We are a start-up that puts telepresence robots into colleges and office buildings. Our first users need a wheeled robot that receives visitors by day, with a remote person looking and talking through it, and patrols the corridors after hours. It has no arms. We want the first units with users this year, and expect to change the electronics as we learn.

It works indoors on hard floors and carpet and uses wheelchair ramps. It must notice people, stairs and kerbs in its path. Anyone nearby must be able to stop it with one hand. After a stop or a loss of power it must stay where it is, even on a ramp, yet staff must be able to wheel it away with a flat battery. Users add their own instruments, so it needs somewhere to carry them. Two people lift it into a van.

The maker is a small prototype shop. It cuts no moulds or dies for this product, and fitters build each robot by hand.

| Need | Target or limit |
|---|---|
| Volume | 40 a year |
| Height, width, length | at most 1,350, 600 and 700 mm |
| Circle for turning on the spot | at most 900 mm |
| Mass without payload | at most 40 kg |
| Added instruments | 5 kg |
| Camera height | at least 950 mm |
| Camera's view turns | 150° each way sideways, 25° up and down |
| Top speed | at least 1.3 m/s |
| Ramps | 1:12, up and down |
| Stop from top speed, also down a ramp | within 1 m |
| Patrol on one charge, half of it standing | 6 h |
| Supply | 24 V battery; 300 W with both drives at rated load |
| Stop control above the floor | 600 to 1,100 mm |
| Battery change on site | one hand tool |

# The design

**A tall head on a short base**

The brief wants a camera at least 950 mm up on a base that turns inside 900 mm. So the robot will be tall and short, and tipping governs more than strength does. I put the camera at 1,087 mm. Tilted up 30°, it looks at 1.09 + 1.5 × tan 30° = 1.95 m at a distance of 1.5 m, which covers a standing visitor.

Four wheels would resist a push better, but they need springing to stay on the floor. Three contacts always touch. I take two driven wheels on one axis and a swivel caster 300 mm behind it, so the robot turns about its axle. The caster's wheel reaches 388 mm back, which makes a circle of about 780 mm.

The 5 kg battery lies over the caster, centred 195 mm behind the axle. I estimate the mass centre at 99 mm behind the axle and 298 mm high, with 35 kg in all. The caster then lifts at 35 × 9.81 × 99 / 298 = 114 N of braking force at the tyres. That number sets the brakes.

**Enough brake for the ramp, not enough to tip**

With payload the robot weighs 40 kg. A 1:12 ramp pulls with 40 × 9.81 × 0.083 = 33 N. A worm gear would hold it, but nobody could then push the robot with a flat battery. I use a spring-applied brake of 0.25 N m on each motor, ahead of a 20:1 planetary reducer. Together they give 2 × 0.25 × 20 / 0.102 = 98 N, three times what the ramp needs and below the 114 N. Reducer friction may add a tenth, so the margin against tipping is thin. A lockable knob under the tail frees both brakes through one Bowden cable. Its contacts open the stop circuit while it is out.

Climbing takes 33 N plus about 8 N of rolling drag, or 41 × 0.102 / 2 = 2.1 N m a wheel. The 100 W servo gives 0.32 × 20 = 6.4 N m before losses; I count on 5.7. The reducer is rated at 25 N m. At 140 rpm the 204 mm tyre runs at 1.5 m/s.

Motor, reducer, brake and encoder stand in line behind each wheel. Each line reaches 143.5 mm inward from a bracket face at 150 mm, so the two encoders clear each other by 13 mm. Side-by-side motors would need belts to reach the wheels.

A wheel hung straight on the reducer would load its shaft 79 mm out from the reducer's face. Instead an axle runs in two 6004 bearings in its own housing. Their middles are only 16 mm apart, so 100 N of sideways scrub at the tyre puts 100 × 102 / 16 = 640 N on each. The 140 N that the wheel carries adds 140 × 27 / 16 = 240 N to the outer one. Together that is well within a 6004's static rating of about 5 kN.

**Frame and covers for forty robots**

A welded frame would need machining afterwards to bring the two drive bores into line. I bolt the frame from sheet, plate and stock lengths. The floor is a steel tray of 2.66 mm, laser-cut and bent to a U. Two aluminium brackets of 9.53 mm carry the drives, with bores and bolt circles milled in one set-up. A 6.35 mm chassis plate ties them together. Four square posts carry a 4.76 mm deck, and four slotted uprights rise from that to the neck plate.

Beside the waist two 20 × 40 slotted rails, 256 mm long, take the user's instruments. They keep the 5 kg low, and nothing needs drilling.

The covers are faceted shells with sensor seats, lugs and screw bosses. Moulding would need tools that the shop doesn't cut, and bent sheet would need many brackets. Printed PA12 with a 3 mm wall takes all of this in one piece. It asks for seams of 0.4 mm, 0.6 mm of play in bonded seats for paint, scatter and glue, and pieces that fit the printer. Each side of the base is therefore parted behind the wheel. Screws that come out in service run in brass inserts or metal.

**A head that looks round without slip rings**

Tilting the whole head would move all its mass. I tilt only the camera, behind a smoked acrylic band 59 mm high. The tilt axis stands 85 mm ahead of the pan axis, 36 mm behind the band's inner face. At 30° the line of sight crosses there 36 × tan 30° = 21 mm off centre, inside the half height of 29.5 mm. With the tilt axis on the pan axis it would cross at 70 mm.

Pan needs no endless turn, so I leave out slip rings. Three cables pass the hollow pan shaft and twist over about 420 mm between ties. A tongue and a rib stop the head at 174°.

Both axes use a NEMA 14 stepper of 0.18 N m and a GT2 belt. Pan gets 0.18 × 72 / 16 = 0.81 N m. With a head of some 0.025 kg m², reaching 60°/s in 0.2 s takes 0.13 N m, plus friction and cable twist. Tilt gets 0.18 × 60 / 16 = 0.68 N m, far above the camera's imbalance. The pan shaft runs in two 6804 bearings, the tilt shaft in two 688.

The neck is stock 2 × 3 inch aluminium tube, chosen for cable room. A sideways push of 40 N at the camera bends it with 17 N m at its foot, which is 17,000 / 12,650 mm³ = 1.3 MPa.

**Seeing and stopping**

A laser scanner looks through a slit round the nose over about 200°. Six ultrasonic rangers cover ahead, astern and the tail's swing. Four drop sensors watch the floor just outside the tyre tracks.

Down a ramp with payload the robot slows at 98 / 40 − 0.81 = 1.6 m/s². From 1.5 m/s that takes 0.70 m, plus 0.15 m in 0.1 s of delay. Turning parts bring it to an estimated 0.89 m. The front drop sensors therefore look 1 m ahead of the axle. One that fell silent would hide an edge, so the motion controller must also stop the robot when any of them has sent nothing for 0.03 s, the time of three readings. The model doesn't have this rule yet. At top speed that adds 1.5 × 0.03 = 0.045 m, and the 0.94 m in all ends only 0.06 m short of the edge, by estimate. If tests show more, the top speed must come down towards 1.3 m/s.

The stop button sits on the sloping shoulder. Its two contacts feed a safety relay, which has the driver brake the wheels and then drops two contactors and the brakes' supply. The computer stays on, so the remote person can still talk.

**Building it and opening it again**

Each drive is built on the bench and lowered into the tray. Chassis plate, battery cradle, power shelf with its modules, and deck follow. The torso stays open until the head's cables are tied and plugged. Then two shells close round the neck, and the base covers, wheels and battery go on last. Motor leads rise through a grommeted slot in the chassis plate. Sensors have keyed plugs and slack, so covers come away with them fitted. Fuses, switch and charge socket are in the tail.

**Check against the brief**

- Volume: apart from the two circuit boards, every made piece comes from stock, sheet or the printer. That the shop can build 40 a year, and the first ones this year, isn't shown: its hours for each robot and the delivery times have to be worked out.
- Size: 1,200 high, 498 wide over the axle ends and 624 long over the trailing caster. Met.
- Turning circle: about 780 mm. Met.
- Mass: 35 kg by estimate. To be weighed.
- Lifting: 35 / 2 = 17.5 kg for each of two people, but the model has no grips. Their places and fixing must be settled before release.
- Payload: 5 kg puts 25 N on each rail. Midway between posts 334 mm apart that bends the deck to 25 × 334 / 4 / 374 mm³ = 6 MPa; it yields at 276 MPa. Met.
- Camera: its lens stays above 1,060 mm; 170° each way and 30° up and down. Met.
- Speed: 1.5 m/s by calculation. To be tested.
- Ramp and carpet: 2.1 N m needed and 5.7 available, which leaves 2 × 5.7 / 0.102 − 33 = 79 N for drag on carpet; brakes hold to about 14° against 4.8°. To be tested.
- Stopping: 0.64 m on the level and 0.89 m down the ramp, both estimates. To be tested.
- Patrol: 24 × 30 × 0.9 / 94 W = 6.9 h. The 94 W is an estimate. To be tested.
- Supply: 24 V is met. Two motors give 188 W at the shaft; with their losses and 70 W of electronics that comes to about 300 W, with no margin. To be tested.
- Stop control: its head lies between about 730 and 785 mm. Met.
- Battery change: four door screws and two strap screws, all for one 2.5 mm key. Met.
- Moving it with a flat battery: the knob frees both brakes, but the reducers' drag isn't known. To be tested.
- New electronics: modules have their own screws and plugs, but a way to reach those under the deck has yet to be worked out.

The main weakness is tipping. Pushed forward when parked, the robot lifts its caster at about 34 N m / 1.09 m = 31 N at the head. A slanting push from the front lifts a wheel as easily: with the caster turned sideways, the line from the other wheel to the caster passes 102 mm from the mass centre, which gives 35 × 9.81 × 0.102 / 1.09 = 32 N. Safety against tipping is missed. Before release it needs rollers in front and at both rear corners that hang high enough to clear the ramp and catch the robot, also when the brakes grip too hard; high sills will stop it. The model doesn't have them. Their places, height and arms have to be worked out together: 200 mm ahead of the axle a roller must hang more than 200 / 12 = 17 mm up to clear the foot of the ramp, yet touch well before the robot falls, at arctan (99 / (298 − 102)) = 27° on the level and about 20° from the slope when it faces down the ramp, and its arm must bear the blow of a sill. A kerb hit at speed could also throw it forward, so it relies on the drop sensors. The side covers have no bumper or sensor, so contact strips must be added there before release. The plugs on the two circuit boards aren't drawn, so those leads must be checked before first power-up.

No robot goes to users before its head has been pushed from all sides, on the level and on a ramp, and full braking, the detection of people, kerbs and stairs and the stop on a drop sensor that falls silent have been tried at top speed, also down a ramp.

design.py (build123d, millimetres) builds the pieces and their assembly, and ends with product, the parts list, where each made piece names the folder of its shop programs. Its other words: bodies: what moves as one, the first standing still; joins: how the copies of a body hold; joints: a tree, each at 0 in the pose drawn; holds_by: the pair that keeps a setting, or hand, or load; couples: gears, screws, belts and cables; rolls: how it runs on the floor; cables: drawn only; order: each copy with the way it comes from, and how far; show: about six seconds of the product at work; along: threaded on before the wire is fixed; carries: the load of its use; yearly: how many are made in a year; spec: the ratings, loads, sizes and flows of such a product; drives: what moves each axis; tools: tool points with their payload; unit: two parts of one bought reducer or screw. Part 1 of 5:

FILE: design.py
"""Wheeled telepresence and patrol robot: two driven wheels, a caster, and a head that pans and tilts its camera."""

import functools
import math

from build123d import *


# ---------------------------------------------------------------- main sizes
HEIGHT = 1200
TYRE_D, TYRE_W, TRACK = 204, 56, 438
AXLE_Z = TYRE_D / 2
CLEARANCE = 63
CASTER_Y = 300
NECK_Y = 150  # pan axis, behind the axle
TILT_AHEAD = 85  # the tilt axis stands close behind the band, so that the camera sees through it over its whole range
WALL = 3  # all covers
SEAM = 0.4  # between covers
SEAT_PLAY = 0.6  # across each bonded seat in a print: 0.1 for the paint, 0.3 for the scatter, the rest for the glue
CLEAR = {3: 3.4, 4: 4.5, 5: 5.5, 6: 6.6, 8: 9}  # clearance holes
PITCH = {3: 0.5, 4: 0.7, 5: 0.8, 6: 1, 8: 1.25, 10: 1.5}
INSERT_D, INSERT_L, INSERT_HOLE, BOSS_D = 5, 6, 9, 11  # M4 heat-set insert, drawn at the size of its hole, into whose wall its knurl melts; the hole's depth; its boss

# ---------------------------------------------------------------- heights of the frame
TRAY_T, CHASSIS_T, DECK_T, NECK_PLATE_T = 2.66, 6.35, 4.76, 6.35
TRAY_TOP = CLEARANCE + TRAY_T
CHASSIS_Z = 146
CHASSIS_TOP = CHASSIS_Z + CHASSIS_T
DECK_TOP = 368
DECK_Z = DECK_TOP - DECK_T

# ---------------------------------------------------------------- base covers: outlines are (y, z)
BASE_TOP = 376
NOSE_FACE_X, NOSE_X = 70, 112  # half widths of the front and of the root
NOSE_ROOT_Y, NOSE_EDGE_R = -46, 6
NOSE_MIDDLE = [(-72, BASE_TOP), (-108, 412), (-179, 377), (-218, 308), (-236, 234), (-230, 186), (-209, 141), (-196, 120), (-172, 108)]
NOSE_CORNER = [(-72, BASE_TOP), (-106, 412), (-175, 376), (-213, 308), (-230, 234), (-223, 187), (-202, 144), (-189, 128), (-168, 119)]
NOSE_SIDE = [(-72, BASE_TOP), (-84, 385), (-93, 360), (-107, 300), (-118, 234), (-120, 190), (-113, 152), (-106, 138), (-94, 130)]
BAND_UPPER = [(-260, 234), (-229, 234), (-168, 266), (-100, 321), (-88, 321), (-80, 290), (0, 290)]
BAND_LOWER = [(-260, 139), (-200, 139), (-168, 168), (-119, 227), (0, 227)]
POD_IN, POD_OUT = 113, 172
POD_OUTLINE = [(-103, CHASSIS_TOP), (-105, 170), (-99, 308), (-86, 349), (-48, BASE_TOP), (272, BASE_TOP), (314, 290), (322, 205), (302, CHASSIS_TOP)]
POD_SHOULDER = [(150, 0, BASE_TOP), (150, 100, BASE_TOP), (POD_OUT, 0, 348)]  # three corners of each facet
POD_HAUNCH = [(POD_OUT, 196, 348), (POD_OUT, 277, 265), (POD_IN, 272, BASE_TOP)]
POD_HEEL = [(POD_OUT, 299, 205), (POD_OUT, 277, 265), (POD_IN, 330, 205)]
POD_FOOT = [(POD_OUT, 299, 205), (POD_OUT, 264, CHASSIS_TOP), (POD_IN, 330, 205)]
POD_STEP, POD_STEP_Z = [(POD_OUT, -20), (161, 190), (161, 300), (190, 300), (190, -20)], 351  # (x, y): a ledge along the shoulder, which runs out toward the front
POD_RIB = (16, 66, 4, (257, 239))  # upright on the rear corner: length, height, how far it stands out, middle
POD_SEAM_Y = 204  # each side is parted to fit the printer
POD_EDGE_R = 3
WELL = [(100, -48), (121, -44), (141, 15), (141, 170), (116, 265), (100, 265)]  # (x, y): the opening round the deck
GRILLE_X, GRILLE_Z, GRILLE_Y = (118, 166), (172, 309), -76
GRILLE_RIBS = 6
LAMP_X, LAMP_Z, LAMP_Y = (125, 164), (321, 342), (-87, -75)
TAIL_FRONT_Y, TAIL_Y, TAIL_FACE_X, TAIL_FACE_Z = 265, 362, 84, 332
TAIL_OUTLINE = [(TAIL_FRONT_Y, CHASSIS_TOP), (TAIL_Y, CHASSIS_TOP), (TAIL_Y, TAIL_FACE_Z), (320, 358), (288, BASE_TOP), (TAIL_FRONT_Y, BASE_TOP)]
TAIL_CHEEKS = [[(NOSE_X, 314, 290), (NOSE_X, y, z), (TAIL_FACE_X, TAIL_Y, TAIL_FACE_Z)] for y, z in ((322, 205), (288, 370))]
TAIL_NOTCH = [(TAIL_FRONT_Y, CHASSIS_TOP), (288, CHASSIS_TOP), (TAIL_FRONT_Y, 165)]  # behind the rear corners; without it the tail is too large for the printer

# ---------------------------------------------------------------- waist, torso and shoulder
RAIL_X, RAIL_Y = 101, (8, 264)
PROFILE, RAIL_H = 20, 40  # slotted profile, slot 6
TORSO_X, TORSO_Z, TORSO_TOP, TORSO_BEVEL = 89, 412, 661, 17
TORSO_EAVE = TORSO_TOP - TORSO_BEVEL
TORSO_FOOT_Y, TORSO_EAVE_Y, TORSO_HIP_Z = (9, 243), (-46, 283), 560
TORSO_OUTLINE = [(TORSO_FOOT_Y[0], TORSO_Z), (TORSO_FOOT_Y[1], TORSO_Z), (TORSO_EAVE_Y[1], TORSO_HIP_Z), (TORSO_EAVE_Y[1], TORSO_EAVE),
                 (TORSO_EAVE_Y[1] - TORSO_BEVEL, TORSO_TOP), (TORSO_EAVE_Y[0] + TORSO_BEVEL, TORSO_TOP), (TORSO_EAVE_Y[0], TORSO_EAVE)]
TORSO_EDGE_R = 4
TORSO_SEAM_Y = 150  # the shells part here, to fit the printer and to come off round the neck
CHEST = Plane((0, *TORSO_OUTLINE[0]), (1, 0, 0), (0, TORSO_Z - TORSO_EAVE, TORSO_EAVE_Y[0] - TORSO_FOOT_Y[0]))  # the leaning front
BACK = Plane((0, *TORSO_OUTLINE[1]), (-1, 0, 0), (0, TORSO_HIP_Z - TORSO_Z, TORSO_FOOT_Y[1] - TORSO_EAVE_Y[1]))
PANEL_W, PANEL_H, PANEL_T = 134, 233, 3
PILOT_LAMP = (-59, 192)  # on the panel
TORSO_VENT = [(259, 564), (213, 562), (246, 488)]
WAIST_COVER = [(-45, 412), (-44, 470), (-36, 499), (20, 499), (20, 412)]
WAIST_COVER_X = (49, 44)  # half widths, below and at the top
COWL_X, COWL_PEAK_X = 63, 52
COWL_SILL, COWL_PEAK = (12, 697), (152, 785)
COWL_OUTLINE = [(-29, TORSO_TOP), (242, TORSO_TOP), (250, 729), (165, 783), COWL_PEAK, COWL_SILL, (-29, 676)]
COWL_FACET = [(57, *COWL_SILL), (58, 80, 713), (38, *COWL_PEAK)]
INSET_EDGE = [(-10, 720), COWL_SILL, (80, 713), (163, 780), (163, 800)]
COWL_VENT = [(12, TORSO_TOP + 3), (92, TORSO_TOP + 3), (80, 679), (18, 681)]
SLOPE = Plane((0, *COWL_SILL), (1, 0, 0), (0, COWL_SILL[1] - COWL_PEAK[1], COWL_PEAK[0] - COWL_SILL[0]))
BUTTON_UP, BUTTON_HOLE, RING_D, RING_H, RING_T = 58, 22.3, 68, 7, 1.5  # 22 mm panel hole, IEC 60947-5-1
BUTTON_GRIP = (9, 46, 51)  # the bar by which the stop button is twisted free: width, length, top

# ---------------------------------------------------------------- neck and head: profiles are (radius, z)
NECK_W, NECK_L, NECK_WALL, NECK_R = 50.8, 76.2, 3.175, 4
COLLAR_W, COLLAR_L, COLLAR_R, COLLAR_Z = 74, 98, 9, (962, 984)
BAND_R, BAND_T, BAND_Z = 124, 3, (1058, 1117)
TILT_Z, VIEW_W = sum(BAND_Z) / 2, 44  # the lips that hold the band leave a gap so wide for the camera
CROWN_R = 133
CROWN_Z = HEIGHT - CROWN_R  # centre of the dome
JAW_R, JAW_Z, JAW_BOTTOM = 128, 1089, 1008  # radius and centre of the lower ring
BOWL_FOOT, BOWL_HOLE_R = (49, 985.5), 42
BROW = [(-40, BAND_Z[1] - 1), (40, BAND_Z[1] - 1), (25, 1178), (-25, 1178)]  # (x, z)
BROW_LENS_Z = 1144
CHIN = [(-56, JAW_BOTTOM - 8), (56, JAW_BOTTOM - 8), (42, 1040), (-42, 1040)]  # (x, z)
MIC_X, MIC_Z, MIC_DIMPLE = 62, 1147, (6, 13, 1)
SIDE_LENS_ANGLE, SIDE_LENS_Z, SIDE_LENS_D = 60, 1094, 21
HOOD_R, HOOD_Z, HOOD_SPAN = 134, 1078, (1003, 1126)  # over the rear half


# ================================================================ drawing aids
X, Y, Z = Vector(1, 0, 0), Vector(0, 1, 0), Vector(0, 0, 1)
SIDES = (-1, 1)
CUT, KEEP = Mode.SUBTRACT, Mode.INTERSECT
ON_FLOOR = (Align.CENTER, Align.CENTER, Align.MIN)
FRONT = Plane((0, 0, 0), (1, 0, 0), (0, -1, 0))  # sketches in (x, z); it faces forward
OVER = Rot(0, 180, 0)


def shrunk(points, by):
    """The polygon with each side moved inward."""
    turn = math.copysign(1, sum(a[0] * b[1] - a[1] * b[0] for a, b in zip(points, points[1:] + points[:1])))
    out = []
    for a, b, c in zip(points[-1:] + points[:-1], points, points[1:] + points[:1]):
        m, n = (Vector(p[1] - q[1], q[0] - p[0]).normalized() * turn for p, q in ((a, b), (b, c)))
        out.append(tuple(Vector(b) + (m + n) * (by / (1 + m.dot(n))))[:2])
    return out


def grid(dx, dy, x=0, y=0):
    return [(x + i * dx / 2, y + j * dy / 2) for j in SIDES for i in SIDES]


def circle_of(diameter, count, start=0):
    return [polar(diameter / 2, start + 360 * k / count) for k in range(count)]


def polar(radius, angle):
    return radius * math.cos(math.radians(angle)), radius * math.sin(math.radians(angle))


def both_sides(points):
    return [(side * p[0], *p[1:]) for side in SIDES for p in points]


def symmetric(half):
    return half + [(-x, y) for x, y in half[::-1]]


def at_z(points, z):
    return [(x, y, z) for x, y in points]


def facing(point, way):
    """A place whose z axis points the given way."""
    return Location(Plane(point, z_dir=way))


def level(point, way):
    """The same, with x level and y upward."""
    return Location(Plane(point, Z.cross(Vector(way)), way))


def outline(plane, points, radius=0):
    """A polygon as a sketch, with rounded corners if a radius is given."""
    with BuildSketch(plane) as sketch:
        with BuildLine():
            Polyline(*points, close=True)
        make_face()
        if radius:
            fillet(sketch.vertices(), radius)
    return sketch.sketch


def prism(plane, points, start, end, mode=Mode.ADD, radius=0):
    extrude(outline(plane.offset(start), points, radius), amount=end - start, dir=plane.z_dir, mode=mode)


def pad(w, l, start, end, radius=0, at=(0, 0), plane=Plane.XY, mode=Mode.ADD):
    a, b, c, d = grid(w, l, *at)
    prism(plane, [a, b, d, c], start, end, mode, radius)


def block(x, y, z, mode=Mode.ADD):
    with Locations((min(x), min(y), min(z))):
        Box(abs(x[1] - x[0]), abs(y[1] - y[0]), abs(z[1] - z[0]), align=Align.MIN, mode=mode)


def bosses(points, way, diameter, length, mode=Mode.ADD):
    with Locations(*[facing(p, way) for p in points]):
        Cylinder(diameter / 2, length, align=ON_FLOOR, mode=mode)


def holes(points, way, diameter, depth):
    bosses(points, way, diameter, depth, CUT)


def tap_depths(size, thread):
    """Core diameter, and the depth to which it is drilled under a blind thread."""
    return round(size - PITCH[size], 1), thread + 3 * PITCH[size]


def drilled(points, way, diameter, depth):
    """Blind holes, with the drill's point under them."""
    holes(points, way, diameter, depth)
    with Locations(*[facing(Vector(p) + way * depth, way) for p in points]):
        Cone(diameter / 2, 0, 0.3 * diameter, align=ON_FLOOR, mode=CUT)


def tapped(points, way, size, thread):
    """Blind threads, with the core hole under them."""
    holes(points, way, size, thread)
    drilled(points, way, *tap_depths(size, thread))


def turned(profile, mode=Mode.ADD):
    """A (radius, z) profile revolved about z."""
    revolve(outline(Plane.XZ, profile), Axis.Z, mode=mode)


def facet(corners, inside, by=0):
    """Slices the part by the plane through three corners, moved inward; the side of the point inside stays."""
    a, b, c = map(Vector, corners)
    normal = (b - a).cross(c - a).normalized()
    normal *= math.copysign(1, normal.dot(Vector(inside) - a))
    split(bisect_by=Plane(a + normal * by, z_dir=normal), keep=Keep.TOP)


def sphere_r(radius, centre, z):
    return math.sqrt(radius**2 - (z - centre) ** 2)


LEAD = 0.5  # lead-in chamfer on bores, pilots and shaft ends
TIGHT, SLIDING = 0.005, 0.01  # each bearing is tight on its shaft (k5) and slides in its housing (H7)

ASKEW = {  # how the largest covers are turned to lie in the printer's room
    "side": {s: Rot(0, s * 49, 0) for s in SIDES}, "tail": Rot(-60, 0, 0), "bowl": Rot(0, 45, 0), "crown": Rot(45, 0, 0)}

# ---------------------------------------------------------------- swivel caster and circlips (DIN 471, DIN 472), as sold
CASTER_D = 100  # wheel diameter
CASTER_W = 32  # tread width
CASTER_H = 128  # total height, floor to plate top
CASTER_PL = 100  # plate length
CASTER_PW = 85  # plate width
CASTER_PT = 3  # plate thickness
CASTER_HX = 80  # bolt holes apart, along the plate's length
CASTER_HY = 60  # bolt holes apart, along its width
CASTER_HOLE = 9  # bolt hole
CASTER_OFF = 38  # axle behind the swivel axis
CASTER_HUB = 44  # hub length, between the fork's legs
CASTER_AXLE = 10  # axle bolt
CASTER_T = 2.5  # fork sheet thickness
CASTER_RACE = 64  # diameter of the swivel bearing
CASTER_RH = 10  # height of the swivel bearing
PAN_CLIP_T = 1.2  # ring thickness
PAN_CLIP_LUG = 4  # height of the lugs, across the ring
PAN_CLIP_B = 2.6  # ring's width opposite the gap
PAN_CLIP_HOLE = 2  # plier holes
PAN_CLIP_WIDE = 4  # width of a lug, along the ring
PAN_CLIP_GROOVE = 19  # groove diameter
PAN_CLIP_GAP = 3.6  # gap between the lugs, fitted
WHEEL_CLIP_T = 1.75  # ring thickness
WHEEL_CLIP_LUG = 5.9  # height of the lugs, across the ring
WHEEL_CLIP_B = 4.1  # ring's width opposite the gap
WHEEL_CLIP_HOLE = 2.5  # plier holes
WHEEL_CLIP_GROOVE = 44.5  # groove diameter
WHEEL_CLIP_GAP = 7.1  # gap between the lugs, fitted
WAVE_OD, WAVE_ID, WAVE_T, WAVE_HIGH, WAVE_FREE = 21.6, 17.8, 0.3, 1.2, 2  # wave washer for a 608: it presses with 30 N at its fitted height
PIN_D, PIN_L, SHELF_PIN_L = 3, 10, 18  # spring pins ISO 8752 and dowels ISO 2338

# ---------------------------------------------------------------- chassis
TRAY_X, TRAY_Y, TRAY_R = 153, (-74, 202), 3
TRAY_H = CHASSIS_Z - CLEARANCE - 0.5
BRACKET_X, BRACKET_T, BRACKET_Y = 150, 9.53, (-70, 198)  # outer face, thickness, ends
BRACKET_SCREW_Y, BRACKET_THREAD = (-50, 70, 175), 12
BRACKET_SCREWS = both_sides([(BRACKET_X - BRACKET_T / 2, y) for y in BRACKET_SCREW_Y])
CHASSIS_OUTLINE = symmetric([(40, -200), (40, -74), (168, -74), (168, 255), (110, 298), (75, 345)])
CHASSIS_SLOTS = [(132, 14, (0, 44)), (90, 150, (0, 160))]  # width, length, middle
POST, POST_THREAD = 19.05, 14
POST_X, POST_Y, POST_L = NOSE_X - WALL - POST / 2, (-58, 276), DECK_Z - CHASSIS_TOP
POSTS = both_sides([(POST_X, y) for y in POST_Y])
POST_PIN = (6, 6)  # beside its screw, a pin keeps each post from turning
POST_PINS = [(x + POST_PIN[0], y + POST_PIN[1]) for x, y in POSTS]
LIP_SCREW_Z, BAND_SCREW_Z, HOOD_SCREW_Z = (185, 212), (240, 275), (305, 335)
COVER_SCREW_Z = LIP_SCREW_Z + BAND_SCREW_Z + HOOD_SCREW_Z
TAIL_SCREW_Z = (LIP_SCREW_Z[0], HOOD_SCREW_Z[0])
POD_FEET, CORNER_FEET = [(161, -55), (161, 180)], [(161, 228)]
POD_LUGS, CORNER_LUGS, LUG_H = [(131, 40), (131, 150)], [(119, 222)], 11
DECK_OUTLINE = symmetric([(108, -69), (108, -45), (123, -45), (144, 14), (144, 171), (117, 263), (108, 263), (108, 286)])
DECK_SLOTS = [(70, 20, (0, 48)), (90, 90, (0, 125)), (70, 22, (0, 205))]
CASTER_BOLTS = grid(CASTER_HX, CASTER_HY, 0, CASTER_Y)
CASTER_SPACER = (19, 9, CHASSIS_Z - CASTER_H)  # outside, bore, length

# The battery slides out of its cradle by its handle, through a door in the tail. It lies over the caster, which keeps the mass centre well behind the axle.
BATTERY, BATTERY_Y, BATTERY_PLAY = (130, 260, 70), 195, 0.5
RUNNER_X, RUNNER_H, CRADLE_LIP, CRADLE_LUG = 50, 14, 8, (18, 16, 5)
BATTERY_Z, BATTERY_BACK = CHASSIS_TOP + RUNNER_H, BATTERY_Y + BATTERY[1] / 2
BATTERY_HANDLE, BATTERY_PLUG, BATTERY_PLUG_AT = (110, 30, (29, 39)), (30, 14, 16), (-34, 56)  # width, reach, heights; width, height, reach; across and up
FOAM, FOAM_SQUEEZED = (100, 18, 5), 3.5
FOAM_Z = BATTERY_Z + 2 + FOAM[1] / 2
CRADLE_Y = (BATTERY_Y - BATTERY[1] / 2 - FOAM_SQUEEZED, BATTERY_BACK + FOAM_SQUEEZED)  # from its front wall to the strap
CRADLE_SCREWS = both_sides([(77, 125), (77, 300)])
STRAP_Z, STRAP_SCREWS = (156, 190), both_sides([(58, 160.5)])  # (x, z)
DOOR, DOOR_Z, DOOR_OPENING, DOOR_HOLES = (166, 92), 199, (136, 86), (154, 70)

# The scanner sees 200 degrees through a slit that runs round the band. Rangers look ahead, astern, and to where the tail swings.
SCANNER_Y, SCANNER_W, SCANNER_PLANE, SCANNER_SLIT, SCANNER_SLIT_END = -168, 56, 60, 10, -148
SCANNER_SCREWS = grid(43, 43, 0, SCANNER_Y)
RANGER_D, RANGER_L, DROP_D, DROP_L, FLANK_ANGLE = 20, 20, 14, 22, 65
# Each ranger, drop sensor and fixed camera stops on a shoulder in its seat, and lies on a flat that keeps it level.
BARREL_FLAT, FLAT_PLAY, SEAT_FLOOR, SEAT_WAY = 1.5, 0.15, 2, 10  # the flat's depth and play; the shoulder, and the plug's hole in it
FRONT_RANGERS = [level(p, -Y) for p in both_sides([(46, -221, 183)])]
REAR_RANGERS = [level(p, Y) for p in both_sides([(98, 360, 180)])] + [level((s * 105, 345, 225), (*polar(1, 90 - s * FLANK_ANGLE), 0)) for s in SIDES]
# Each drop sensor measures to a spot on the floor just outside its tyre's track, so that it finds an edge or a kerb at any angle.
# The front spots lie beyond the longest stop, which is 890: from top speed, with the payload, down a 1:12 ramp.
DROP_SPOT_X, DROP_SPOT_Y = 250, (-1000, 560)
FRONT_DROPS, REAR_DROPS = ([level((s * x, y, z), Vector(s * (DROP_SPOT_X - x), spot - y, -z)) for s in SIDES]
                           for (x, y, z), spot in zip(((91, -153, 250), (103, 342, 283)), DROP_SPOT_Y))

# ---------------------------------------------------------------- wheel drive: z runs outward from the bracket's outer face
RATIO = 20
REDUCER_D, REDUCER_L, REDUCER_PILOT = 60, 52, 40
REDUCER_SCREWS = circle_of(52, 4)
MOTOR_Z = -BRACKET_T - REDUCER_L  # the motor's front face
MOTOR_W, MOTOR_L, MOTOR_CORNER_R, MOTOR_PILOT, PILOT_H = 60, 38, 5, 50, 3
MOTOR_TIES = circle_of(70, 4, 45)
MOTOR_BEARING, WHEEL_BEARING = (8, 22, 7, 12.5), (20, 42, 12, 27)  # 608 (C3) and 6004: bore, outside, width, inner ring
PAN_BEARING, TILT_BEARING = (20, 32, 7, 23.8), (8, 16, 5, 10.6)  # 6804 and 688
MOTOR_SEAT_D, WHEEL_SEAT_D, TILT_SEAT_D = (size[1] + SLIDING for size in (MOTOR_BEARING, WHEEL_BEARING, TILT_BEARING))
STATOR_D, STATOR_BORE, STATOR_Z, WINDING_D, WINDING_H = 50, 35, (-27, -13), 47, 4
STATOR_SEAT_D, ROTOR_D, ROTOR_BORE = STATOR_D + 0.05, 33.8, 26
FRONT_SEAT_Z, MOTOR_BORE, MOTOR_LEAD_D, MOTOR_LEAD_Z = -1, 16, 6, -31
CAP_T = 8
CAP_BEARING_Z = PILOT_H - MOTOR_BEARING[2]
CAP_SEAT_Z = CAP_BEARING_Z - WAVE_HIGH  # the rear bearing floats on its wave washer
BRAKE_D, BRAKE_L, BRAKE_SCREWS = 46, 25, circle_of(40, 3)
BRAKE_PIVOT_Z, BRAKE_LEVER_L, BRAKE_LEVER_T, RELEASE_TRAVEL = -7, 62, 3, 12  # one Bowden cable draws both release levers together
RELEASE_SWING = round(math.degrees(RELEASE_TRAVEL / 2 / BRAKE_LEVER_L), 1)
RELEASE_X, BOWDEN_R = -116, 60  # the knob sits in the tray's rear wall, level with the levers, so that the sheath takes one wide bend
ADJUSTER_THREAD, ADJUSTER_HEAD, ADJUSTER_CUP = (-6, 8), (9, 8), (4.2, 6)  # M5, from the lever's outer face; diameter and length of the head, and of the cup in it
RELEASE_CONTACTS, RELEASE_TAIL = (20, 28, 10), (12, 5)  # width, height, length; diameter of the body's tail, and its flat from the axis
RELEASE_WAY_D = 14  # for the contacts' lead and its plug, through the chassis plate
ENCODER_L, ENCODER_EAR_T, ENCODER_SCREWS = 11, 2, circle_of(40, 2, 30)
BRAKE_Z = -MOTOR_L - CAP_T
ROTOR_ENDS, FLAT = (BRAKE_Z - BRAKE_L - ENCODER_L + 3, 16), 0.5
JOURNAL_D = MOTOR_BEARING[0] + TIGHT
ROTOR_STEPS = [(JOURNAL_D, ROTOR_ENDS[0]), (11, PILOT_H - MOTOR_L), (ROTOR_BORE - 0.03, STATOR_Z[0]), (29, STATOR_Z[1]),
               (11, STATOR_Z[1] + 2), (JOURNAL_D, FRONT_SEAT_Z - MOTOR_BEARING[2]), (0, ROTOR_ENDS[1])]  # each diameter and where it begins
ROTOR_FLATS = [(ROTOR_ENDS[0], BRAKE_Z + 1), (2, ROTOR_ENDS[1])]
MOTOR_LEADS = {"motor": (MOTOR_LEAD_Z, 23), "brake": (BRAKE_Z - 16, BRAKE_D / 2), "encoder": (BRAKE_Z - BRAKE_L - 5.5, 21)}  # where each leaves: along the motor, and behind its axis
HOUSING_D, HOUSING_L, HOUSING_BORE, HOUSING_FLANGE = 52, 74, 34, (72, 10)
HOUSING_PILOT, HOUSING_BOLTS = (REDUCER_PILOT - 0.04, 4), circle_of(62, 4, 45)
HEAD_ROOM = (9.5, 6)  # for the reducer's screws
WHEEL_SEAT_Z, BEARING_SPACER = 36, (25, 20.1, 4)
WHEEL_BEARING_Z = (WHEEL_SEAT_Z, WHEEL_SEAT_Z + WHEEL_BEARING[2] + BEARING_SPACER[2])
HUB_Z = WHEEL_BEARING_Z[1] + WHEEL_BEARING[2]
CIRCLIP_GROOVE, SEAL = (WHEEL_CLIP_GROOVE, 1.85), (25, 42, 7)  # DIN 472 for 42, DIN 3760
SLEEVE, SLEEVE_Z = (25, 14, 36.5), -5
KEY_W, KEY_L, KEY_SINK, KEY_RISE = 5, 14, 3, 2.3  # DIN 6885
HUB_BORE, HUB_FLANGE, HUB_FLANGE_Z, HUB_PILOT, HUB_RECESS = 16, 76, (75, 83), (35.9, 6), (28, 82)
AXLE_STEPS = [(SLEEVE[1] - 0.02, 14), (25, 32), (WHEEL_BEARING[0] + TIGHT, WHEEL_SEAT_Z), (HUB_BORE - 0.02, HUB_Z - 0.5), (10, HUB_RECESS[1] - 1), (0, 99)]
AXLE_WASHER = (25, 10.5, 4)  # DIN 7349
AXLE_RELIEF = (7.7, 3.15)  # behind the M10 thread
AXLE_KEYS = [(SLEEVE[1] / 2, 23), (HUB_BORE / 2, 72)]  # shaft radius, middle
WHEEL_BOLTS, SPOKES = circle_of(60, 5), 5
WHEEL_Z = TRACK / 2 - BRACKET_X  # middle of the tyre
RIM_D, BEAD_D, RIM_W, WEB_T, TREAD_BLOCKS = 122, 104, 44, 6, 40

# ---------------------------------------------------------------- shelves and what they carry: width, length, height, middle
SHELF_T, SHELF_R, SHELF_H, SHELF_HOLE_H = 3.04, 4, 27, 18
POWER_SHELF_Z, POWER_SHELF_X = 244, 108
POWER_SHELF_Y = (POST_Y[0] + POST / 2, POST_Y[1] - POST / 2)
POWER_SHELF_SLOTS = [(150, 20, (0, -20))]
UPRIGHT_X, UPRIGHT_Y = 62, (45, 205)
UPRIGHTS, UPRIGHT_THREAD = both_sides([(UPRIGHT_X, y) for y in UPRIGHT_Y]), 15
TORSO_Y, TORSO_SHELF_L, TORSO_SHELF_EAR = sum(UPRIGHT_Y) / 2, 136, (180, 12)
COMPUTER_SHELF_Z, RADIO_SHELF_Z = 430, 545
SHELF_PIN_Z = [z + TORSO_SHELF_EAR[1] - PIN_D / 2 for z in (COMPUTER_SHELF_Z, RADIO_SHELF_Z)]  # a pin in each upright stops the slot nut, and the shelf's ear rests on it
EAR, EAR_T, STRIP_H = 8, 2, 2  # screw ears and socket strips of the bought modules
DRIVER = (150, 76, 31, (0, -14))
CONTROLLER = (50, 80, 22, (65, 48))
INERTIAL_UNIT = (28, 26, 14, (65, 124))
SENSOR_BOX = (32, 56, 20, (70, 205))
CHOPPER = (40, 70, 25, (-110, 85))
SAFETY_RELAY = (23, 84, 62, (-82, 162))
CONTACTOR, CONTACTOR_X = (40, 56, 56, (0, 165)), (-35, 15)
CONVERTER = (50, 36, 25, (-45, 232))
PRECHARGE = (40, 36, 25, (15, 232))
COMPUTER = (112, 112, 52, (0, TORSO_Y))
ROUTER = (62, 52, 22, (-35, 94))
RECEIVER = (24, 38, 14, (-54, 160))
AMPLIFIER = (28, 38, 16, (-20, 160))
CAMERA_HUB = (46, 28, 10, (0, 76))
BOARD_T, BOARD_POST, BOARD_MARGIN = 1.6, 8, 5
POWER_BOARD, PAN_TILT_BOARD = (120, 80, (-35, 50)), (64, 124, (35, TORSO_Y))
POWER_PORTS = {"in": (-44, 31), "torso": (-40, -31), "safety": (-22, 33), "left lamp": (-18, -33), "scanner": (2, -33), "right lamp": (22, -33), "logic": (40, 33)}
PAN_TILT_PORTS = {"in": (-10, -56), "motors": (-23, -30), "lamp": (10, -56), "link": (24, -36), "pan": (26, 2), "tilt": (26, 28), "pan home": (-14, 56), "tilt home": (0, 56), "fan": (13, 56)}
PLUG_SINK, PLUG_PROUD, PLUG_KEY, PLUG_GRIP = 5, 3, 1.5, 0.04  # plugs are square, with one corner cut off as a key, and tight in their sockets
SIGNAL, POWER, STUD = 6, 10, 0  # widths of the two kinds of plug; a stud takes a ring terminal
SOCKETS = {  # of each module: across, along, kind
    DRIVER: {**{(s, lead): (s * (BRACKET_X + MOTOR_Z + z), 22, POWER if lead == "motor" else SIGNAL) for s in SIDES for lead, (z, _) in MOTOR_LEADS.items()},
             "plus": (24, -10, POWER), "minus": (64, -10, POWER), "return": (-62, -10, POWER), "chopper": (-68, 6, POWER), "stop": (-30, -10, SIGNAL), "brakes": (-18, -10, SIGNAL), "bus": (48, -10, SIGNAL)},
    CHOPPER: {"bus": (0, -22, POWER)},
    CONTROLLER: {"supply": (-17, 30, SIGNAL), "bus": (-17, -32, SIGNAL), "inertial": (0, 32, SIGNAL), "computer": (18, -32, SIGNAL), "tail": (17, 20, SIGNAL),
                 (-1, "ranger"): (-8, -22, SIGNAL), (1, "ranger"): (0, -22, SIGNAL), (-1, "drop"): (-8, -12, SIGNAL), (1, "drop"): (10, -12, SIGNAL)},
    INERTIAL_UNIT: {"bus": (0, 0, SIGNAL)},
    SENSOR_BOX: {"bus": (10, -21, SIGNAL), **{(s, k): (s * (3.5 + 3.5 * k), 20 - 14 * k, SIGNAL) for s in SIDES for k in range(3)}},
    SAFETY_RELAY: {"supply": (5, 35, SIGNAL), "second": (5, 24, SIGNAL), "feedback": (5, 11, SIGNAL), "first": (5, 0, SIGNAL), "driver": (5, -22, SIGNAL), "brakes": (5, -33, SIGNAL),
                   "reset": (-5, 35, SIGNAL), "release": (-5, 19, SIGNAL), "head": (-5, 8, SIGNAL), "button": (-5, -12, SIGNAL)},
    CONTACTOR: {"in": (-8, 18, STUD), "out": (8, -18, STUD), "coil": (-10, 0, SIGNAL), "mirror": (10, 8, SIGNAL)},
    CONVERTER: {"in": (-18, -8, SIGNAL), "out": (-18, 8, SIGNAL)},
    PRECHARGE: {"supply": (-14, 8, SIGNAL), "coil": (0, -10, SIGNAL), "in": (-8, -10, SIGNAL), "out": (15, -10, SIGNAL)},
    COMPUTER: {"supply": (0, 30, POWER), "scanner": (12, 30, SIGNAL), "controller": (-12, 30, SIGNAL), "display": (-22, 30, SIGNAL), "receiver": (-44, 44, SIGNAL),
               "router": (-36, 44, SIGNAL), "amplifier": (-20, 44, SIGNAL), "head": (0, 44, SIGNAL), "board": (28, 44, SIGNAL), "link": (40, 44, SIGNAL)},
    ROUTER: {"in": (0, 14, SIGNAL)}, RECEIVER: {"in": (0, 8, SIGNAL)}, AMPLIFIER: {"in": (0, 10, SIGNAL), -1: (-7, 0, SIGNAL), 1: (7, 0, SIGNAL)},
    CAMERA_HUB: {"trunk": (17, -4, SIGNAL), "camera": (2, 8, SIGNAL), "brow": (-4, -6, SIGNAL), (-1, "lens"): (-18, -6, SIGNAL), (1, "lens"): (10, 8, SIGNAL),
                 (-1, "microphone"): (-10, 8, SIGNAL), (1, "microphone"): (8, -6, SIGNAL)},
}
POWER_TIES = {"switch": [(-43, 255)], "plus": [(24, 12)], "minus": [(52, 255), (52, 170), (52, 80)]}  # they carry the heavy leads under the deck

# ---------------------------------------------------------------- torso
SLOT = [(3.1, 10), (3.1, 8.2), (5.5, 8.2), (5.5, 6.6), (2.8, 3.9)]  # half a slot of the profile, about its core
PROFILE_CORE, PROFILE_CORNER = 4.2, 0.8
RAIL_SCREWS = both_sides([(RAIL_X, 40), (RAIL_X, 232)])
WAIST, WAIST_Y, WAIST_TOP, WAIST_LUG_T = (171, 220), 127.5, 418, 4
WAIST_SCREWS = grid(84, 200, 0, WAIST_Y)
PLUG_AT, PLUG, PLUG_POST, PLUG_Z = (-73, -14), (16, 8), (22, 14), (402, 426, 450)  # XT60: foot, joint and top
PLUG_SCREWS, PLUG_FOOT, PLUG_WAY, PLUG_BUSH = [(PLUG_AT[0], PLUG_AT[1] + s * 14) for s in SIDES], (42, 6), 7, 11
DISPLAY, DISPLAY_GLASS, DISPLAY_UP = (104, 128, 7), (88, 117), 160
CHEST_SCREWS, CHEST_WAY = both_sides([(26, 48)]), (18, 24)  # on the panel: cable hole's diameter and height
HATCH, HATCH_T, HATCH_UP, HATCH_OPENING, HATCH_HOLES = 112, 1.52, 80, 84, 98
FAN, FAN_T, FAN_FLANGE, FAN_HOLES = 60, 25, 4, 50
HATCH_SLOTS = [(2 * math.sqrt(28**2 - v**2), 4, (0, v)) for v in range(-21, 22, 7)]
SPEAKER_D, SPEAKER_T, SPEAKER_AT = 36, 5, (240, 538)
SERVICE, SERVICE_Z, SERVICE_OPENING, SERVICE_HOLES = (160, 80), 289, (128, 62), (146, 64)
PANEL_PARTS = {"Main switch": (22, -44, 302), "Electronics fuse": (16, 0, 304), "Reset button": (16, 44, 304),
               "Main fuse": (16, -44, 273), "Charge socket": (16, 0, 273)}  # thread, x, z
PANEL_PART_L = 26
FUSE_HOLDERS, FUSE_HOLDER_L = ("Main fuse", "Electronics fuse"), 45  # behind the panel's face, for a 6.3 x 32 cartridge
RELEASE_SOCKET = Location(Plane((0, RELEASE_CONTACTS[1] / 2, RELEASE_CONTACTS[2] / 2 - PANEL_PART_L), X, Y))
RELEASE_WAY = (RELEASE_X, TRAY_Y[1] + RELEASE_SOCKET.position.Z)
NECK_PLATE_TOP = 654
NECK_PLATE_Z, NECK_PLATE = NECK_PLATE_TOP - NECK_PLATE_T, (146, 182)
NECK_PLATE_SLOTS = [(40, 14, (0, 92))]
TORSO_SCREWS = grid(102, 120, 0, TORSO_Y)
SHELL_SCREWS, SHELL_FLOOR = both_sides([(80.5, TORSO_SEAM_Y, 468)]), 5
GROMMET_T, GROMMET_LIP = 1, 2.5
TIE_BASE, TIE_H = 12.5, 5.5  # the base's side, and the cable's middle over its underside
COWL_SCREWS, COWL_PEGS, COWL_LUG_T = [(x, 228) for x in (-35, 0, 35)], both_sides([(45, -12)]), 4
COWL_BACK_X = 29  # the cowl is open so wide behind the neck, and goes on from the front once the head is wired

# ---------------------------------------------------------------- neck and head, about the pan axis
SPIGOT_PLAY = 1.4  # takes up the tube's tolerance; the screws draw each spigot against the right and the rear wall
SPIGOT, SPIGOT_R, SPIGOT_L = (NECK_W - 2 * NECK_WALL - SPIGOT_PLAY, NECK_L - 2 * NECK_WALL - SPIGOT_PLAY), 3, 28
SPIGOT_AT = (SPIGOT_PLAY / 2, SPIGOT_PLAY / 2)
FOOT, FOOT_R, FOOT_T, FOOT_BORE, FOOT_BOLTS = (82, 96), 6, 8, 32, circle_of(95, 4, 45)
PAN_TOP, PAN_FLANGE, PAN_FLANGE_R, PAN_FLANGE_T, PAN_BORE = 983, (58, 82), 5, 12, 28
NECK_Z = (NECK_PLATE_TOP + FOOT_T, PAN_TOP - PAN_FLANGE_T)
NECK_SCREW_Z, NECK_HOLE, SIDE_THREAD = (NECK_Z[0] + 16, NECK_Z[1] - 5), 4.8, 7
NECK_SCREWS = [(Vector(NECK_W / 2, s * 24), X) for s in SIDES] + [(Vector(s * 7, NECK_L / 2), Y) for s in SIDES]  # on the tube's outside, and the way out
COLLAR_SCREWS = both_sides([(10, PAN_FLANGE[1] / 2, PAN_TOP - PAN_FLANGE_T / 2)])
PAN_SPACER = (31.9, 27.5, 16)
PAN_BEARING_Z = (PAN_TOP - 2 * PAN_BEARING[2] - PAN_SPACER[2], PAN_TOP - PAN_BEARING[2])
PAN_WAY, PAN_WAY_SIZE = (0, -31.5), (18, 10)  # outside the pulley's flanges; the motor's plug, 12.4 x 5.8, passes beside the sensor's lead
PAN_LEADS = {"motor": (3, 4), "sensor": (2, -4)}  # diameter, and x in the guard that stands over the slot
GUARD, GUARD_FOOT, GUARD_SCREWS = (16, 9, 39), (41, 4), both_sides([(16, PAN_WAY[1])])  # width, depth, height; the foot's width and height
PLATE_T = 3.04
RETAINER_OUTLINE = symmetric([(10, -21), (14, -26), (27, -26), (27, 30), (22, 34)])
RETAINER_SCREWS, PAN_POSTS, PAN_POST_L = both_sides([(21, -20)]), both_sides([(22, 27)]), 24
MOTOR_SPACER = (10, CLEAR[4], PAN_POST_L)
BELT_SET = 3  # each stepper slides so far in its slots, to take the belt and to tension it
PAN_STOP, PAN_STOP_RIB = (4, 73.5), (3, 67.5)  # half width and reach of the motor plate's tongue and of the bowl's rib, which meet at 174 degrees each way
MOTOR_PLATE_Z = PAN_TOP + PLATE_T + PAN_POST_L
MOTOR_PLATE_OUTLINE = [(29, 20), (29, 36), (19, 62), *symmetric([(PAN_STOP[0], 62), PAN_STOP]), (-19, 62), (-33, 36), (-33, -7), (-23, -7), (-23, 20), *symmetric([(-15, 20), (-11, 23)])]
PAN_SENSOR, SENSOR_NOSE = (-28, 0), (9, 14, 5)  # the sensing block: from, to, and its height
MAGNET, MAGNET_HOLE = (5, 3), 5.1
HEAD_PLATE_Z, HEAD_PLATE_T, HEAD_PLATE_D = 1051, 4.76, 216
HEAD_PLATE_TOP = HEAD_PLATE_Z + HEAD_PLATE_T
HEAD_PLATE_SLOTS = [(36, 50, (0, -68)), (36, 40, (-66, 24)), (36, 40, (66, 24))]
PAN_SHAFT_BORE, PAN_GROOVE, PAN_PILOT = 14, (PAN_CLIP_GROOVE, 1.3), 19.9  # DIN 471 for 20
PAN_STEPS = [(PAN_BEARING[0] + TIGHT, PAN_BEARING_Z[0] - 5), (23.5, PAN_TOP), (24.97, PAN_TOP + 5), (44, HEAD_PLATE_Z - 6), (PAN_PILOT, HEAD_PLATE_Z), (0, HEAD_PLATE_Z + 3)]
PAN_FLAT, PAN_BOLTS = (998, 1024), circle_of(34, 3, -10)
STEPPER_W, STEPPER_L, STEPPER_HOLES, STEPPER_PILOT, STEPPER_SHAFT = 35, 34, 26, 22, (5, 22)  # NEMA 14
BELT_PITCH, BELT_W, BELT_LAND, BELT_BACK = 2, 6, 0.254, 0.376  # GT2
BELT_TOOTH = [(0.2, 0.7), (0.47, 0.47), (0.58, 0)]  # half a tooth: along the belt, and below the land
PINION_TEETH, PAN_TEETH, TILT_TEETH, PAN_BELT, TILT_BELT = 16, 72, 60, 180, 200
PAN_BELT_Z, TILT_BELT_X = 995.5, 50


def belt_centres(teeth, length):
    """Distance between the pinion and a pulley of so many teeth."""
    big, small, c = teeth * BELT_PITCH / math.tau, PINION_TEETH * BELT_PITCH / math.tau, length / 4
    for _ in range(20):
        a = math.asin((big - small) / c)
        c = (length - big * (math.pi + 2 * a) - small * (math.pi - 2 * a)) / (2 * math.cos(a))
    return round(c, 2)


PAN_CENTRES, TILT_CENTRES = belt_centres(PAN_TEETH, PAN_BELT), belt_centres(TILT_TEETH, TILT_BELT)
CHEEK_X, CHEEK_T, CHEEK_BORE, CHEEK_THREAD, CHEEK_R = 28, 9.5, 13, 8, 4
CHEEK_H = TILT_Z - HEAD_PLATE_TOP  # the tilt axis over the plate
MOTOR_CHEEK, IDLE_CHEEK = (-16, 82, 20), (-16, 41, 20)  # from, to, and top over the axis
MOTOR_CHEEK_FEET, IDLE_CHEEK_FEET = (-8, 72), (-8, 33)
DOWEL_IN, DOWEL_DEPTH, DOWEL_TIGHT, DOWEL_LOOSE = 10, 8, PIN_D - 0.02, PIN_D + 0.02  # two dowels between its screws line each cheek up
DOWEL_SLOT = (4, PIN_D + 0.03, 6)  # length, width, depth: the front dowel places the cheek, the rear one only squares it
TILT_SEAT_L = TILT_BEARING[2] + 0.1  # leaves the shaft its end play
TILT_MOTOR_SCREWS, COUNTERBORE = grid(STEPPER_HOLES, STEPPER_HOLES, TILT_CENTRES), (6, 3.2)
# The home sensor stands to one side of the magnet's path: it is on while the camera looks up, off while it looks down, and changes near level.
TILT_MAGNET_UP, TILT_SENSOR_ANGLE = 13, 22
TILT_NOSE = polar(TILT_MAGNET_UP, 90 - TILT_SENSOR_ANGLE)
TILT_SENSOR, TILT_STOP = (TILT_NOSE[0] + sum(SENSOR_NOSE[:2]) / 2, TILT_NOSE[1]), (12, 0)  # on the idle cheek; the carrier meets the stop screw at 33 degrees each way
CAMERA_BODY, CAMERA_L = 12, 22
CARRIER, CARRIER_R, CARRIER_BORE, CAMERA_HOLES = (44, 16, 36), 3, TILT_BEARING[0] + 0.03, 28
TILT_SPACER = (10.5, 8.1, CHEEK_X - CARRIER[0] / 2)
TILT_JOURNAL_D, TILT_PULLEY_BORE, TILT_ENDS = TILT_BEARING[0] + 0.009, 6, (-36, 54.5)  # m5, which leaves the camera no shake
TILT_STEPS = [(TILT_JOURNAL_D, TILT_ENDS[0]), (TILT_SPACER[0], -CHEEK_X), (TILT_JOURNAL_D, -CARRIER[0] / 2),
              (TILT_PULLEY_BORE - 0.02, CHEEK_X + TILT_BEARING[2] + 1), (0, TILT_ENDS[1])]  # journal, collar, journal, pulley seat
TILT_FLATS = [(TILT_BEARING[0] / 2 - FLAT, (-6, 6)), (TILT_PULLEY_BORE / 2 - FLAT, (CHEEK_X + CHEEK_T, TILT_ENDS[1]))]  # from the axis, and along it
COLUMNS, COLUMN_FLOOR = both_sides([(82, -12), (50, 66)]), 4
BOWL_SCREWS, BOWL_PEGS, PEG = both_sides([(98, 6)]), both_sides([(98, 18)]), (5, 4)  # the bowl hangs on the head plate before the crown goes on
BULLET_D, BULLET_L, BULLET_TIP_R, BROW_TIP_Y, LENS_HOLE = 16, 30, 117.5, -96, 16
LENS_LIP, LENS_WINDOW = 1.5, 13  # the shoulder in front of each fixed camera
LENS_POST_R, LENS_POST_SCREWS = 96, [(-11, 13), (-11, -13)]
HOOD_SCREW_ANGLES, HOOD_SCREW_DIP = (25, 65, 115, 155), 25
BOWL_R, BAND_GAP, LIP_H = JAW_R - WALL - 0.3, 3, 5
LIP_R = BAND_R - BAND_T - 0.3
MIC_D, MIC_L = 6, 5


def module_screws(module):
    w, l, _, middle = module
    return grid(w - 14, l + EAR, *middle) if w > 100 else [(middle[0], middle[1] + s * (l + EAR) / 2) for s in SIDES]


def board_screws(board):
    w, l, middle = board
    return grid(w - 2 * BOARD_MARGIN, l - 2 * BOARD_MARGIN, *middle)

def dowels(feet):
    return feet[0] + DOWEL_IN, feet[1] - DOWEL_IN


CONTACTORS = [(*CONTACTOR[:3], (x, CONTACTOR[3][1])) for x in CONTACTOR_X]
COMPUTER_SCREWS = module_screws(COMPUTER)
POWER_SHELF_SCREWS = [p for m in (CONTROLLER, INERTIAL_UNIT, SENSOR_BOX, SAFETY_RELAY, *CONTACTORS, CONVERTER, PRECHARGE) for p in module_screws(m)]
RADIO_SHELF_SCREWS = [p for m in (ROUTER, RECEIVER, AMPLIFIER) for p in module_screws(m)]
CHEEK_SCREWS = [(s * (CHEEK_X + CHEEK_T / 2), y - TILT_AHEAD) for s, feet in zip(SIDES, (IDLE_CHEEK_FEET, MOTOR_CHEEK_FEET)) for y in feet]
CHEEK_DOWELS = [(s * (CHEEK_X + CHEEK_T / 2), y - TILT_AHEAD) for s, feet in zip(SIDES, (IDLE_CHEEK_FEET, MOTOR_CHEEK_FEET)) for y in dowels(feet)]
LENS_POSTS = [Rot(0, 0, s * SIDE_LENS_ANGLE - 90) * Pos(LENS_POST_R, 0, 0) for s in SIDES]
LENS_SCREWS = [tuple((post * Pos(*p)).position)[:2] for post in LENS_POSTS for p in LENS_POST_SCREWS]
HOOD_WAYS = [Vector(*polar(math.cos(math.radians(HOOD_SCREW_DIP)), a), -math.sin(math.radians(HOOD_SCREW_DIP))) for a in HOOD_SCREW_ANGLES]
MIC_WAYS = [Vector(s * MIC_X, -math.sqrt(sphere_r(CROWN_R, CROWN_Z, MIC_Z) ** 2 - MIC_X**2), MIC_Z - CROWN_Z).normalized() for s in SIDES]


# ================================================================ the skin: outer bodies, and with a wall the room inside
def nose_section(x, points, wall):
    root = NOSE_ROOT_Y + 3 * wall
    p = shrunk([(root, BASE_TOP), *points, (root, points[-1][1])], wall)
    with BuildSketch(Plane.YZ.offset(x)) as sketch:
        with BuildLine():
            Polyline(p[9], p[10], *p[:4])
            ThreePointArc(*p[3:6])  # bonnet
            ThreePointArc(*p[5:8])  # bumper
            ThreePointArc(*p[7:10])  # lip
        make_face()
    return sketch.sketch


@functools.cache
def nose_body(wall=0):
    corner, side = NOSE_FACE_X - 0.7 * wall, NOSE_X - wall
    with BuildPart() as nose:
        loft([nose_section(-corner, NOSE_CORNER, wall), nose_section(0, NOSE_MIDDLE, wall), nose_section(corner, NOSE_CORNER, wall)])
        for s in SIDES:  # cheeks
            loft([nose_section(s * corner, NOSE_CORNER, wall), nose_section(s * side, NOSE_SIDE, wall)], ruled=True)
        if not wall:  # blends between the front and the cheeks
            creases = [e for e in nose.edges() if abs(abs(e.center().X) - corner) < 0.01 and e.bounding_box().size.X < 0.01]
            fillet([e for e in creases if e.center().Y < NOSE_CORNER[0][0] and e.center().Z > NOSE_CORNER[-1][1] + 1], NOSE_EDGE_R)
    return nose.part


@functools.cache
def pod_body(wall=0):
    with BuildPart() as pod:
        prism(Plane.YZ, shrunk(POD_OUTLINE, wall), POD_IN - 10, POD_OUT - wall)
        for corners in (POD_SHOULDER, POD_HAUNCH, POD_HEEL, POD_FOOT):
            facet(corners, (POD_IN, 100, 250), wall)
        if not wall:
            fillet([e for e in pod.edges() if e.center().X > POD_IN and e.center().Z > CHASSIS_TOP + 1 and e.center().Y < 150], POD_EDGE_R)
            block((0, POD_IN), (-200, 400), (0, 400), CUT)
        prism(Plane.XY, shrunk(POD_STEP, -wall), POD_STEP_Z - wall, BASE_TOP, CUT)
    return pod.part


@functools.cache
def tail_body(wall=0):
    with BuildPart() as tail:
        prism(Plane.YZ, shrunk(TAIL_OUTLINE, wall), wall - NOSE_X, NOSE_X - wall)
        for s in SIDES:
            for corners in TAIL_CHEEKS:
                facet([(s * x, y, z) for x, y, z in corners], (0, 280, 250), wall)
    return tail.part


@functools.cache
def torso_body(wall=0):
    with BuildPart() as torso:
        prism(Plane.YZ, shrunk(TORSO_OUTLINE, wall), wall - TORSO_X, TORSO_X - wall)
        for s in SIDES:
            facet([(s * TORSO_X, 0, TORSO_EAVE), (s * TORSO_X, 1, TORSO_EAVE), (s * (TORSO_X - TORSO_BEVEL), 0, TORSO_TOP)], (0, 100, 500), wall)
        if not wall:
            fillet([e for e in torso.edges() if TORSO_Z + 1 < e.center().Z < TORSO_TOP - 1], TORSO_EDGE_R)
    return torso.part


@functools.cache
def cowl_body(wall=0):
    with BuildPart() as cowl:
        prism(Plane.YZ, shrunk(COWL_OUTLINE, wall), -COWL_X - 1, COWL_X + 1)
        for s in SIDES:
            facet([(s * COWL_X, 0, TORSO_TOP), (s * COWL_X, 1, TORSO_TOP), (s * COWL_PEAK_X, *COWL_PEAK)], (0, 100, 680), wall)
            facet([(s * x, y, z) for x, y, z in COWL_FACET], (0, 100, 680), wall)
    return cowl.part


@functools.cache
def waist_cover_body(wall=0):
    low, top = WAIST_COVER_X
    (_, bottom), (_, knee), (_, high) = WAIST_COVER[:3]
    with BuildPart() as cover:
        prism(Plane.YZ, shrunk(WAIST_COVER, wall), -low, low)
        prism(FRONT, shrunk(symmetric([(low, bottom), (low - 1, knee), (top, high)]), wall), -50, 50, KEEP)
    return cover.part


def dome(radius, centre, low, high, mode=Mode.ADD):
    """The slice of a sphere between two heights."""
    with BuildPart() as ball:
        with Locations((0, 0, centre)):
            Sphere(radius, rotation=(0, 0, 90))
        block((-200, 200), (-200, 200), (low, high), KEEP)
    add(ball.part, mode=mode)


# ================================================================ covers: printed in PA12 and painted, drawn in place
def nose_shell():
    with BuildPart() as shell:
        add(nose_body())
        add(nose_body(WALL), mode=CUT)
        block((-NOSE_X - 1, NOSE_X + 1), (TRAY_Y[0] - 2, 0), (0, CHASSIS_TOP + 0.5), CUT)  # clears the tray
        holes([(-NOSE_X - 1, POST_Y[0], z) for z in COVER_SCREW_Z], X, CLEAR[4], 2 * NOSE_X + 2)
    return shell.part


def shifted(line, by):
    return [(y, z + by) for y, z in line]


def make_nose_hood():
    with BuildPart() as hood:
        add(nose_shell())
        prism(Plane.YZ, shifted(BAND_UPPER, SEAM) + [(0, 450), (-260, 450)], -POD_OUT, POD_OUT, KEEP)
    return hood.part


def barrels(places, diameter, behind, ahead=0, mode=Mode.ADD):
    """Round each sensor's line of sight, from so far behind its face to so far ahead of it."""
    with Locations(*[place * Pos(0, 0, -behind) for place in places]):
        Cylinder(diameter / 2, behind + ahead, align=ON_FLOOR, mode=mode)


def flatted(diameter, flat, start, end):
    """A round bar along z with a flat, so far below its axis."""
    with BuildPart() as bar:
        bosses([(0, 0, start)], Z, diameter, end - start)
        block((-diameter, diameter), (-diameter, -flat), (start, end), CUT)
    return bar.part


def keyed_bores(places, diameter, behind, ahead):
    """For barrels of that diameter, with their flat."""
    bore = flatted(diameter + SEAT_PLAY, diameter / 2 - BARREL_FLAT + FLAT_PLAY, -behind, ahead)
    add([place * bore for place in places], mode=CUT)


def sensor_seats(places, diameter, length):
    """The sensor goes in from outside and stops on the floor, through which its plug passes."""
    keyed_bores(places, diameter, length, 40)
    barrels(places, SEAT_WAY, length + 14, mode=CUT)


def camera_seat(place):
    """The camera goes in from behind, and stops on the lip round its lens."""
    keyed_bores([place], BULLET_D, BULLET_L, 0)
    barrels([place], LENS_WINDOW, 0, 20, CUT)


def make_nose_band():
    low, high = (CHASSIS_TOP + SCANNER_PLANE + s * SCANNER_SLIT / 2 for s in SIDES)
    with BuildPart() as seats:  # for the rangers and drop sensors
        barrels(FRONT_RANGERS, RANGER_D + 2 * WALL, RANGER_L + SEAT_FLOOR, 12)
        barrels(FRONT_DROPS, DROP_D + 2 * WALL, DROP_L + SEAT_FLOOR, 30)
        add(nose_body(WALL / 2), mode=KEEP)
    with BuildPart() as band:
        add(nose_shell())
        prism(Plane.YZ, BAND_UPPER + BAND_LOWER[::-1], -POD_OUT, POD_OUT, KEEP)
        add(seats.part)
        sensor_seats(FRONT_RANGERS, RANGER_D, RANGER_L)
        sensor_seats(FRONT_DROPS, DROP_D, DROP_L)
        prism(Plane.YZ, [(-260, low), (SCANNER_SLIT_END, low), (SCANNER_SLIT_END, high), (-260, high)], -POD_OUT, POD_OUT, CUT, 4)  # the scanner looks out here
    return band.part


def make_nose_lip():
    with BuildPart() as lip:
        add(nose_shell())
        prism(Plane.YZ, shifted(BAND_LOWER, -SEAM) + [(0, 90), (-260, 90)], -POD_OUT, POD_OUT, KEEP)
    return lip.part


@functools.cache
def pod_shell():
    """The right side of the base, before it is parted into side cover and rear corner."""
    with BuildPart() as inner:  # what stands inside the wall
        block((POD_IN, POD_OUT), (-120, GRILLE_Y + WALL), (CHASSIS_TOP, LAMP_Z[1] + WALL))  # behind inset and lamp
        block((POD_IN + WALL, POD_OUT), (-120, GRILLE_Y + WALL + 1), (CHASSIS_TOP, GRILLE_Z[0] - WALL), CUT)
        prism(Plane.XY, shrunk(WELL, -WALL), DECK_TOP + 0.3, BASE_TOP)  # rim of the well
        for x, y in POD_LUGS + CORNER_LUGS:
            pad(POD_OUT - x + BOSS_D, BOSS_D, DECK_Z - LUG_H, DECK_Z, 4, ((x + POD_OUT) / 2, y))
        for x, y in POD_FEET + CORNER_FEET:
            pad(POD_OUT - x + BOSS_D, BOSS_D, CHASSIS_TOP, CHASSIS_TOP + LUG_H, 4, ((x + POD_OUT) / 2, y))
        add(pod_body(WALL / 2), mode=KEEP)
    with BuildPart() as pod:
        add(pod_body())
        add(pod_body(WALL), mode=CUT)
        add(inner.part)
        block((0, POD_IN), (-200, 400), (0, 400), CUT)
        block((0, BRACKET_X + 3), (GRILLE_Y + WALL + 2, 250), (0, CHASSIS_TOP + WALL + 1), CUT)  # open over the chassis plate
        prism(Plane.XY, WELL, DECK_TOP + 0.1, BASE_TOP + 1, CUT)
        block(GRILLE_X, (-120, GRILLE_Y), GRILLE_Z, CUT)
        block(LAMP_X, (-120, LAMP_Y[1] - 1), LAMP_Z, CUT)
        holes([(sum(LAMP_X) / 2, LAMP_Y[0], sum(LAMP_Z) / 2)], Y, 12, 20)  # for the lamp's plug
        holes(at_z(POD_LUGS + CORNER_LUGS, DECK_Z), -Z, INSERT_D, INSERT_HOLE)
        holes(at_z(POD_FEET + CORNER_FEET, CHASSIS_TOP), Z, INSERT_D, INSERT_HOLE)
    return pod.part


def askew(piece, turn):
    with BuildPart() as laid:
        add(turn * piece)
    return laid.part


def make_right_side_cover():
    with BuildPart() as cover:
        add(pod_shell())
        split(bisect_by=Plane.ZX.offset(POD_SEAM_Y), keep=Keep.BOTTOM)
    return askew(cover.part, ASKEW["side"][1])


def make_right_rear_corner():
    with BuildPart() as corner:
        add(pod_shell())
        split(bisect_by=Plane.ZX.offset(POD_SEAM_Y + SEAM), keep=Keep.TOP)
        pad(*POD_RIB[:2], POD_OUT - 1, POD_OUT + POD_RIB[2], POD_EDGE_R, POD_RIB[3], Plane.YZ)
        fillet(corner.edges().group_by(Axis.X)[-1], 2)
    return corner.part


def mirrored(piece):
    with BuildPart() as other:
        add(mirror(piece, Plane.YZ, mode=Mode.PRIVATE))
    return other.part


def make_left_side_cover():
    return mirrored(make_right_side_cover())


def make_left_rear_corner():
    return mirrored(make_right_rear_corner())


def make_corner_inset():
    w, h = GRILLE_X[1] - GRILLE_X[0] - 2 * SEAM, GRILLE_Z[1] - GRILLE_Z[0] - 2 * SEAM
    with BuildPart() as inset:
        pad(w, h, 0, WALL)
        with Locations((0, 0, WALL)), GridLocations(w / GRILLE_RIBS, 0, GRILLE_RIBS, 1):
            Box(WALL, h, 2 * WALL, align=ON_FLOOR)
    return inset.part
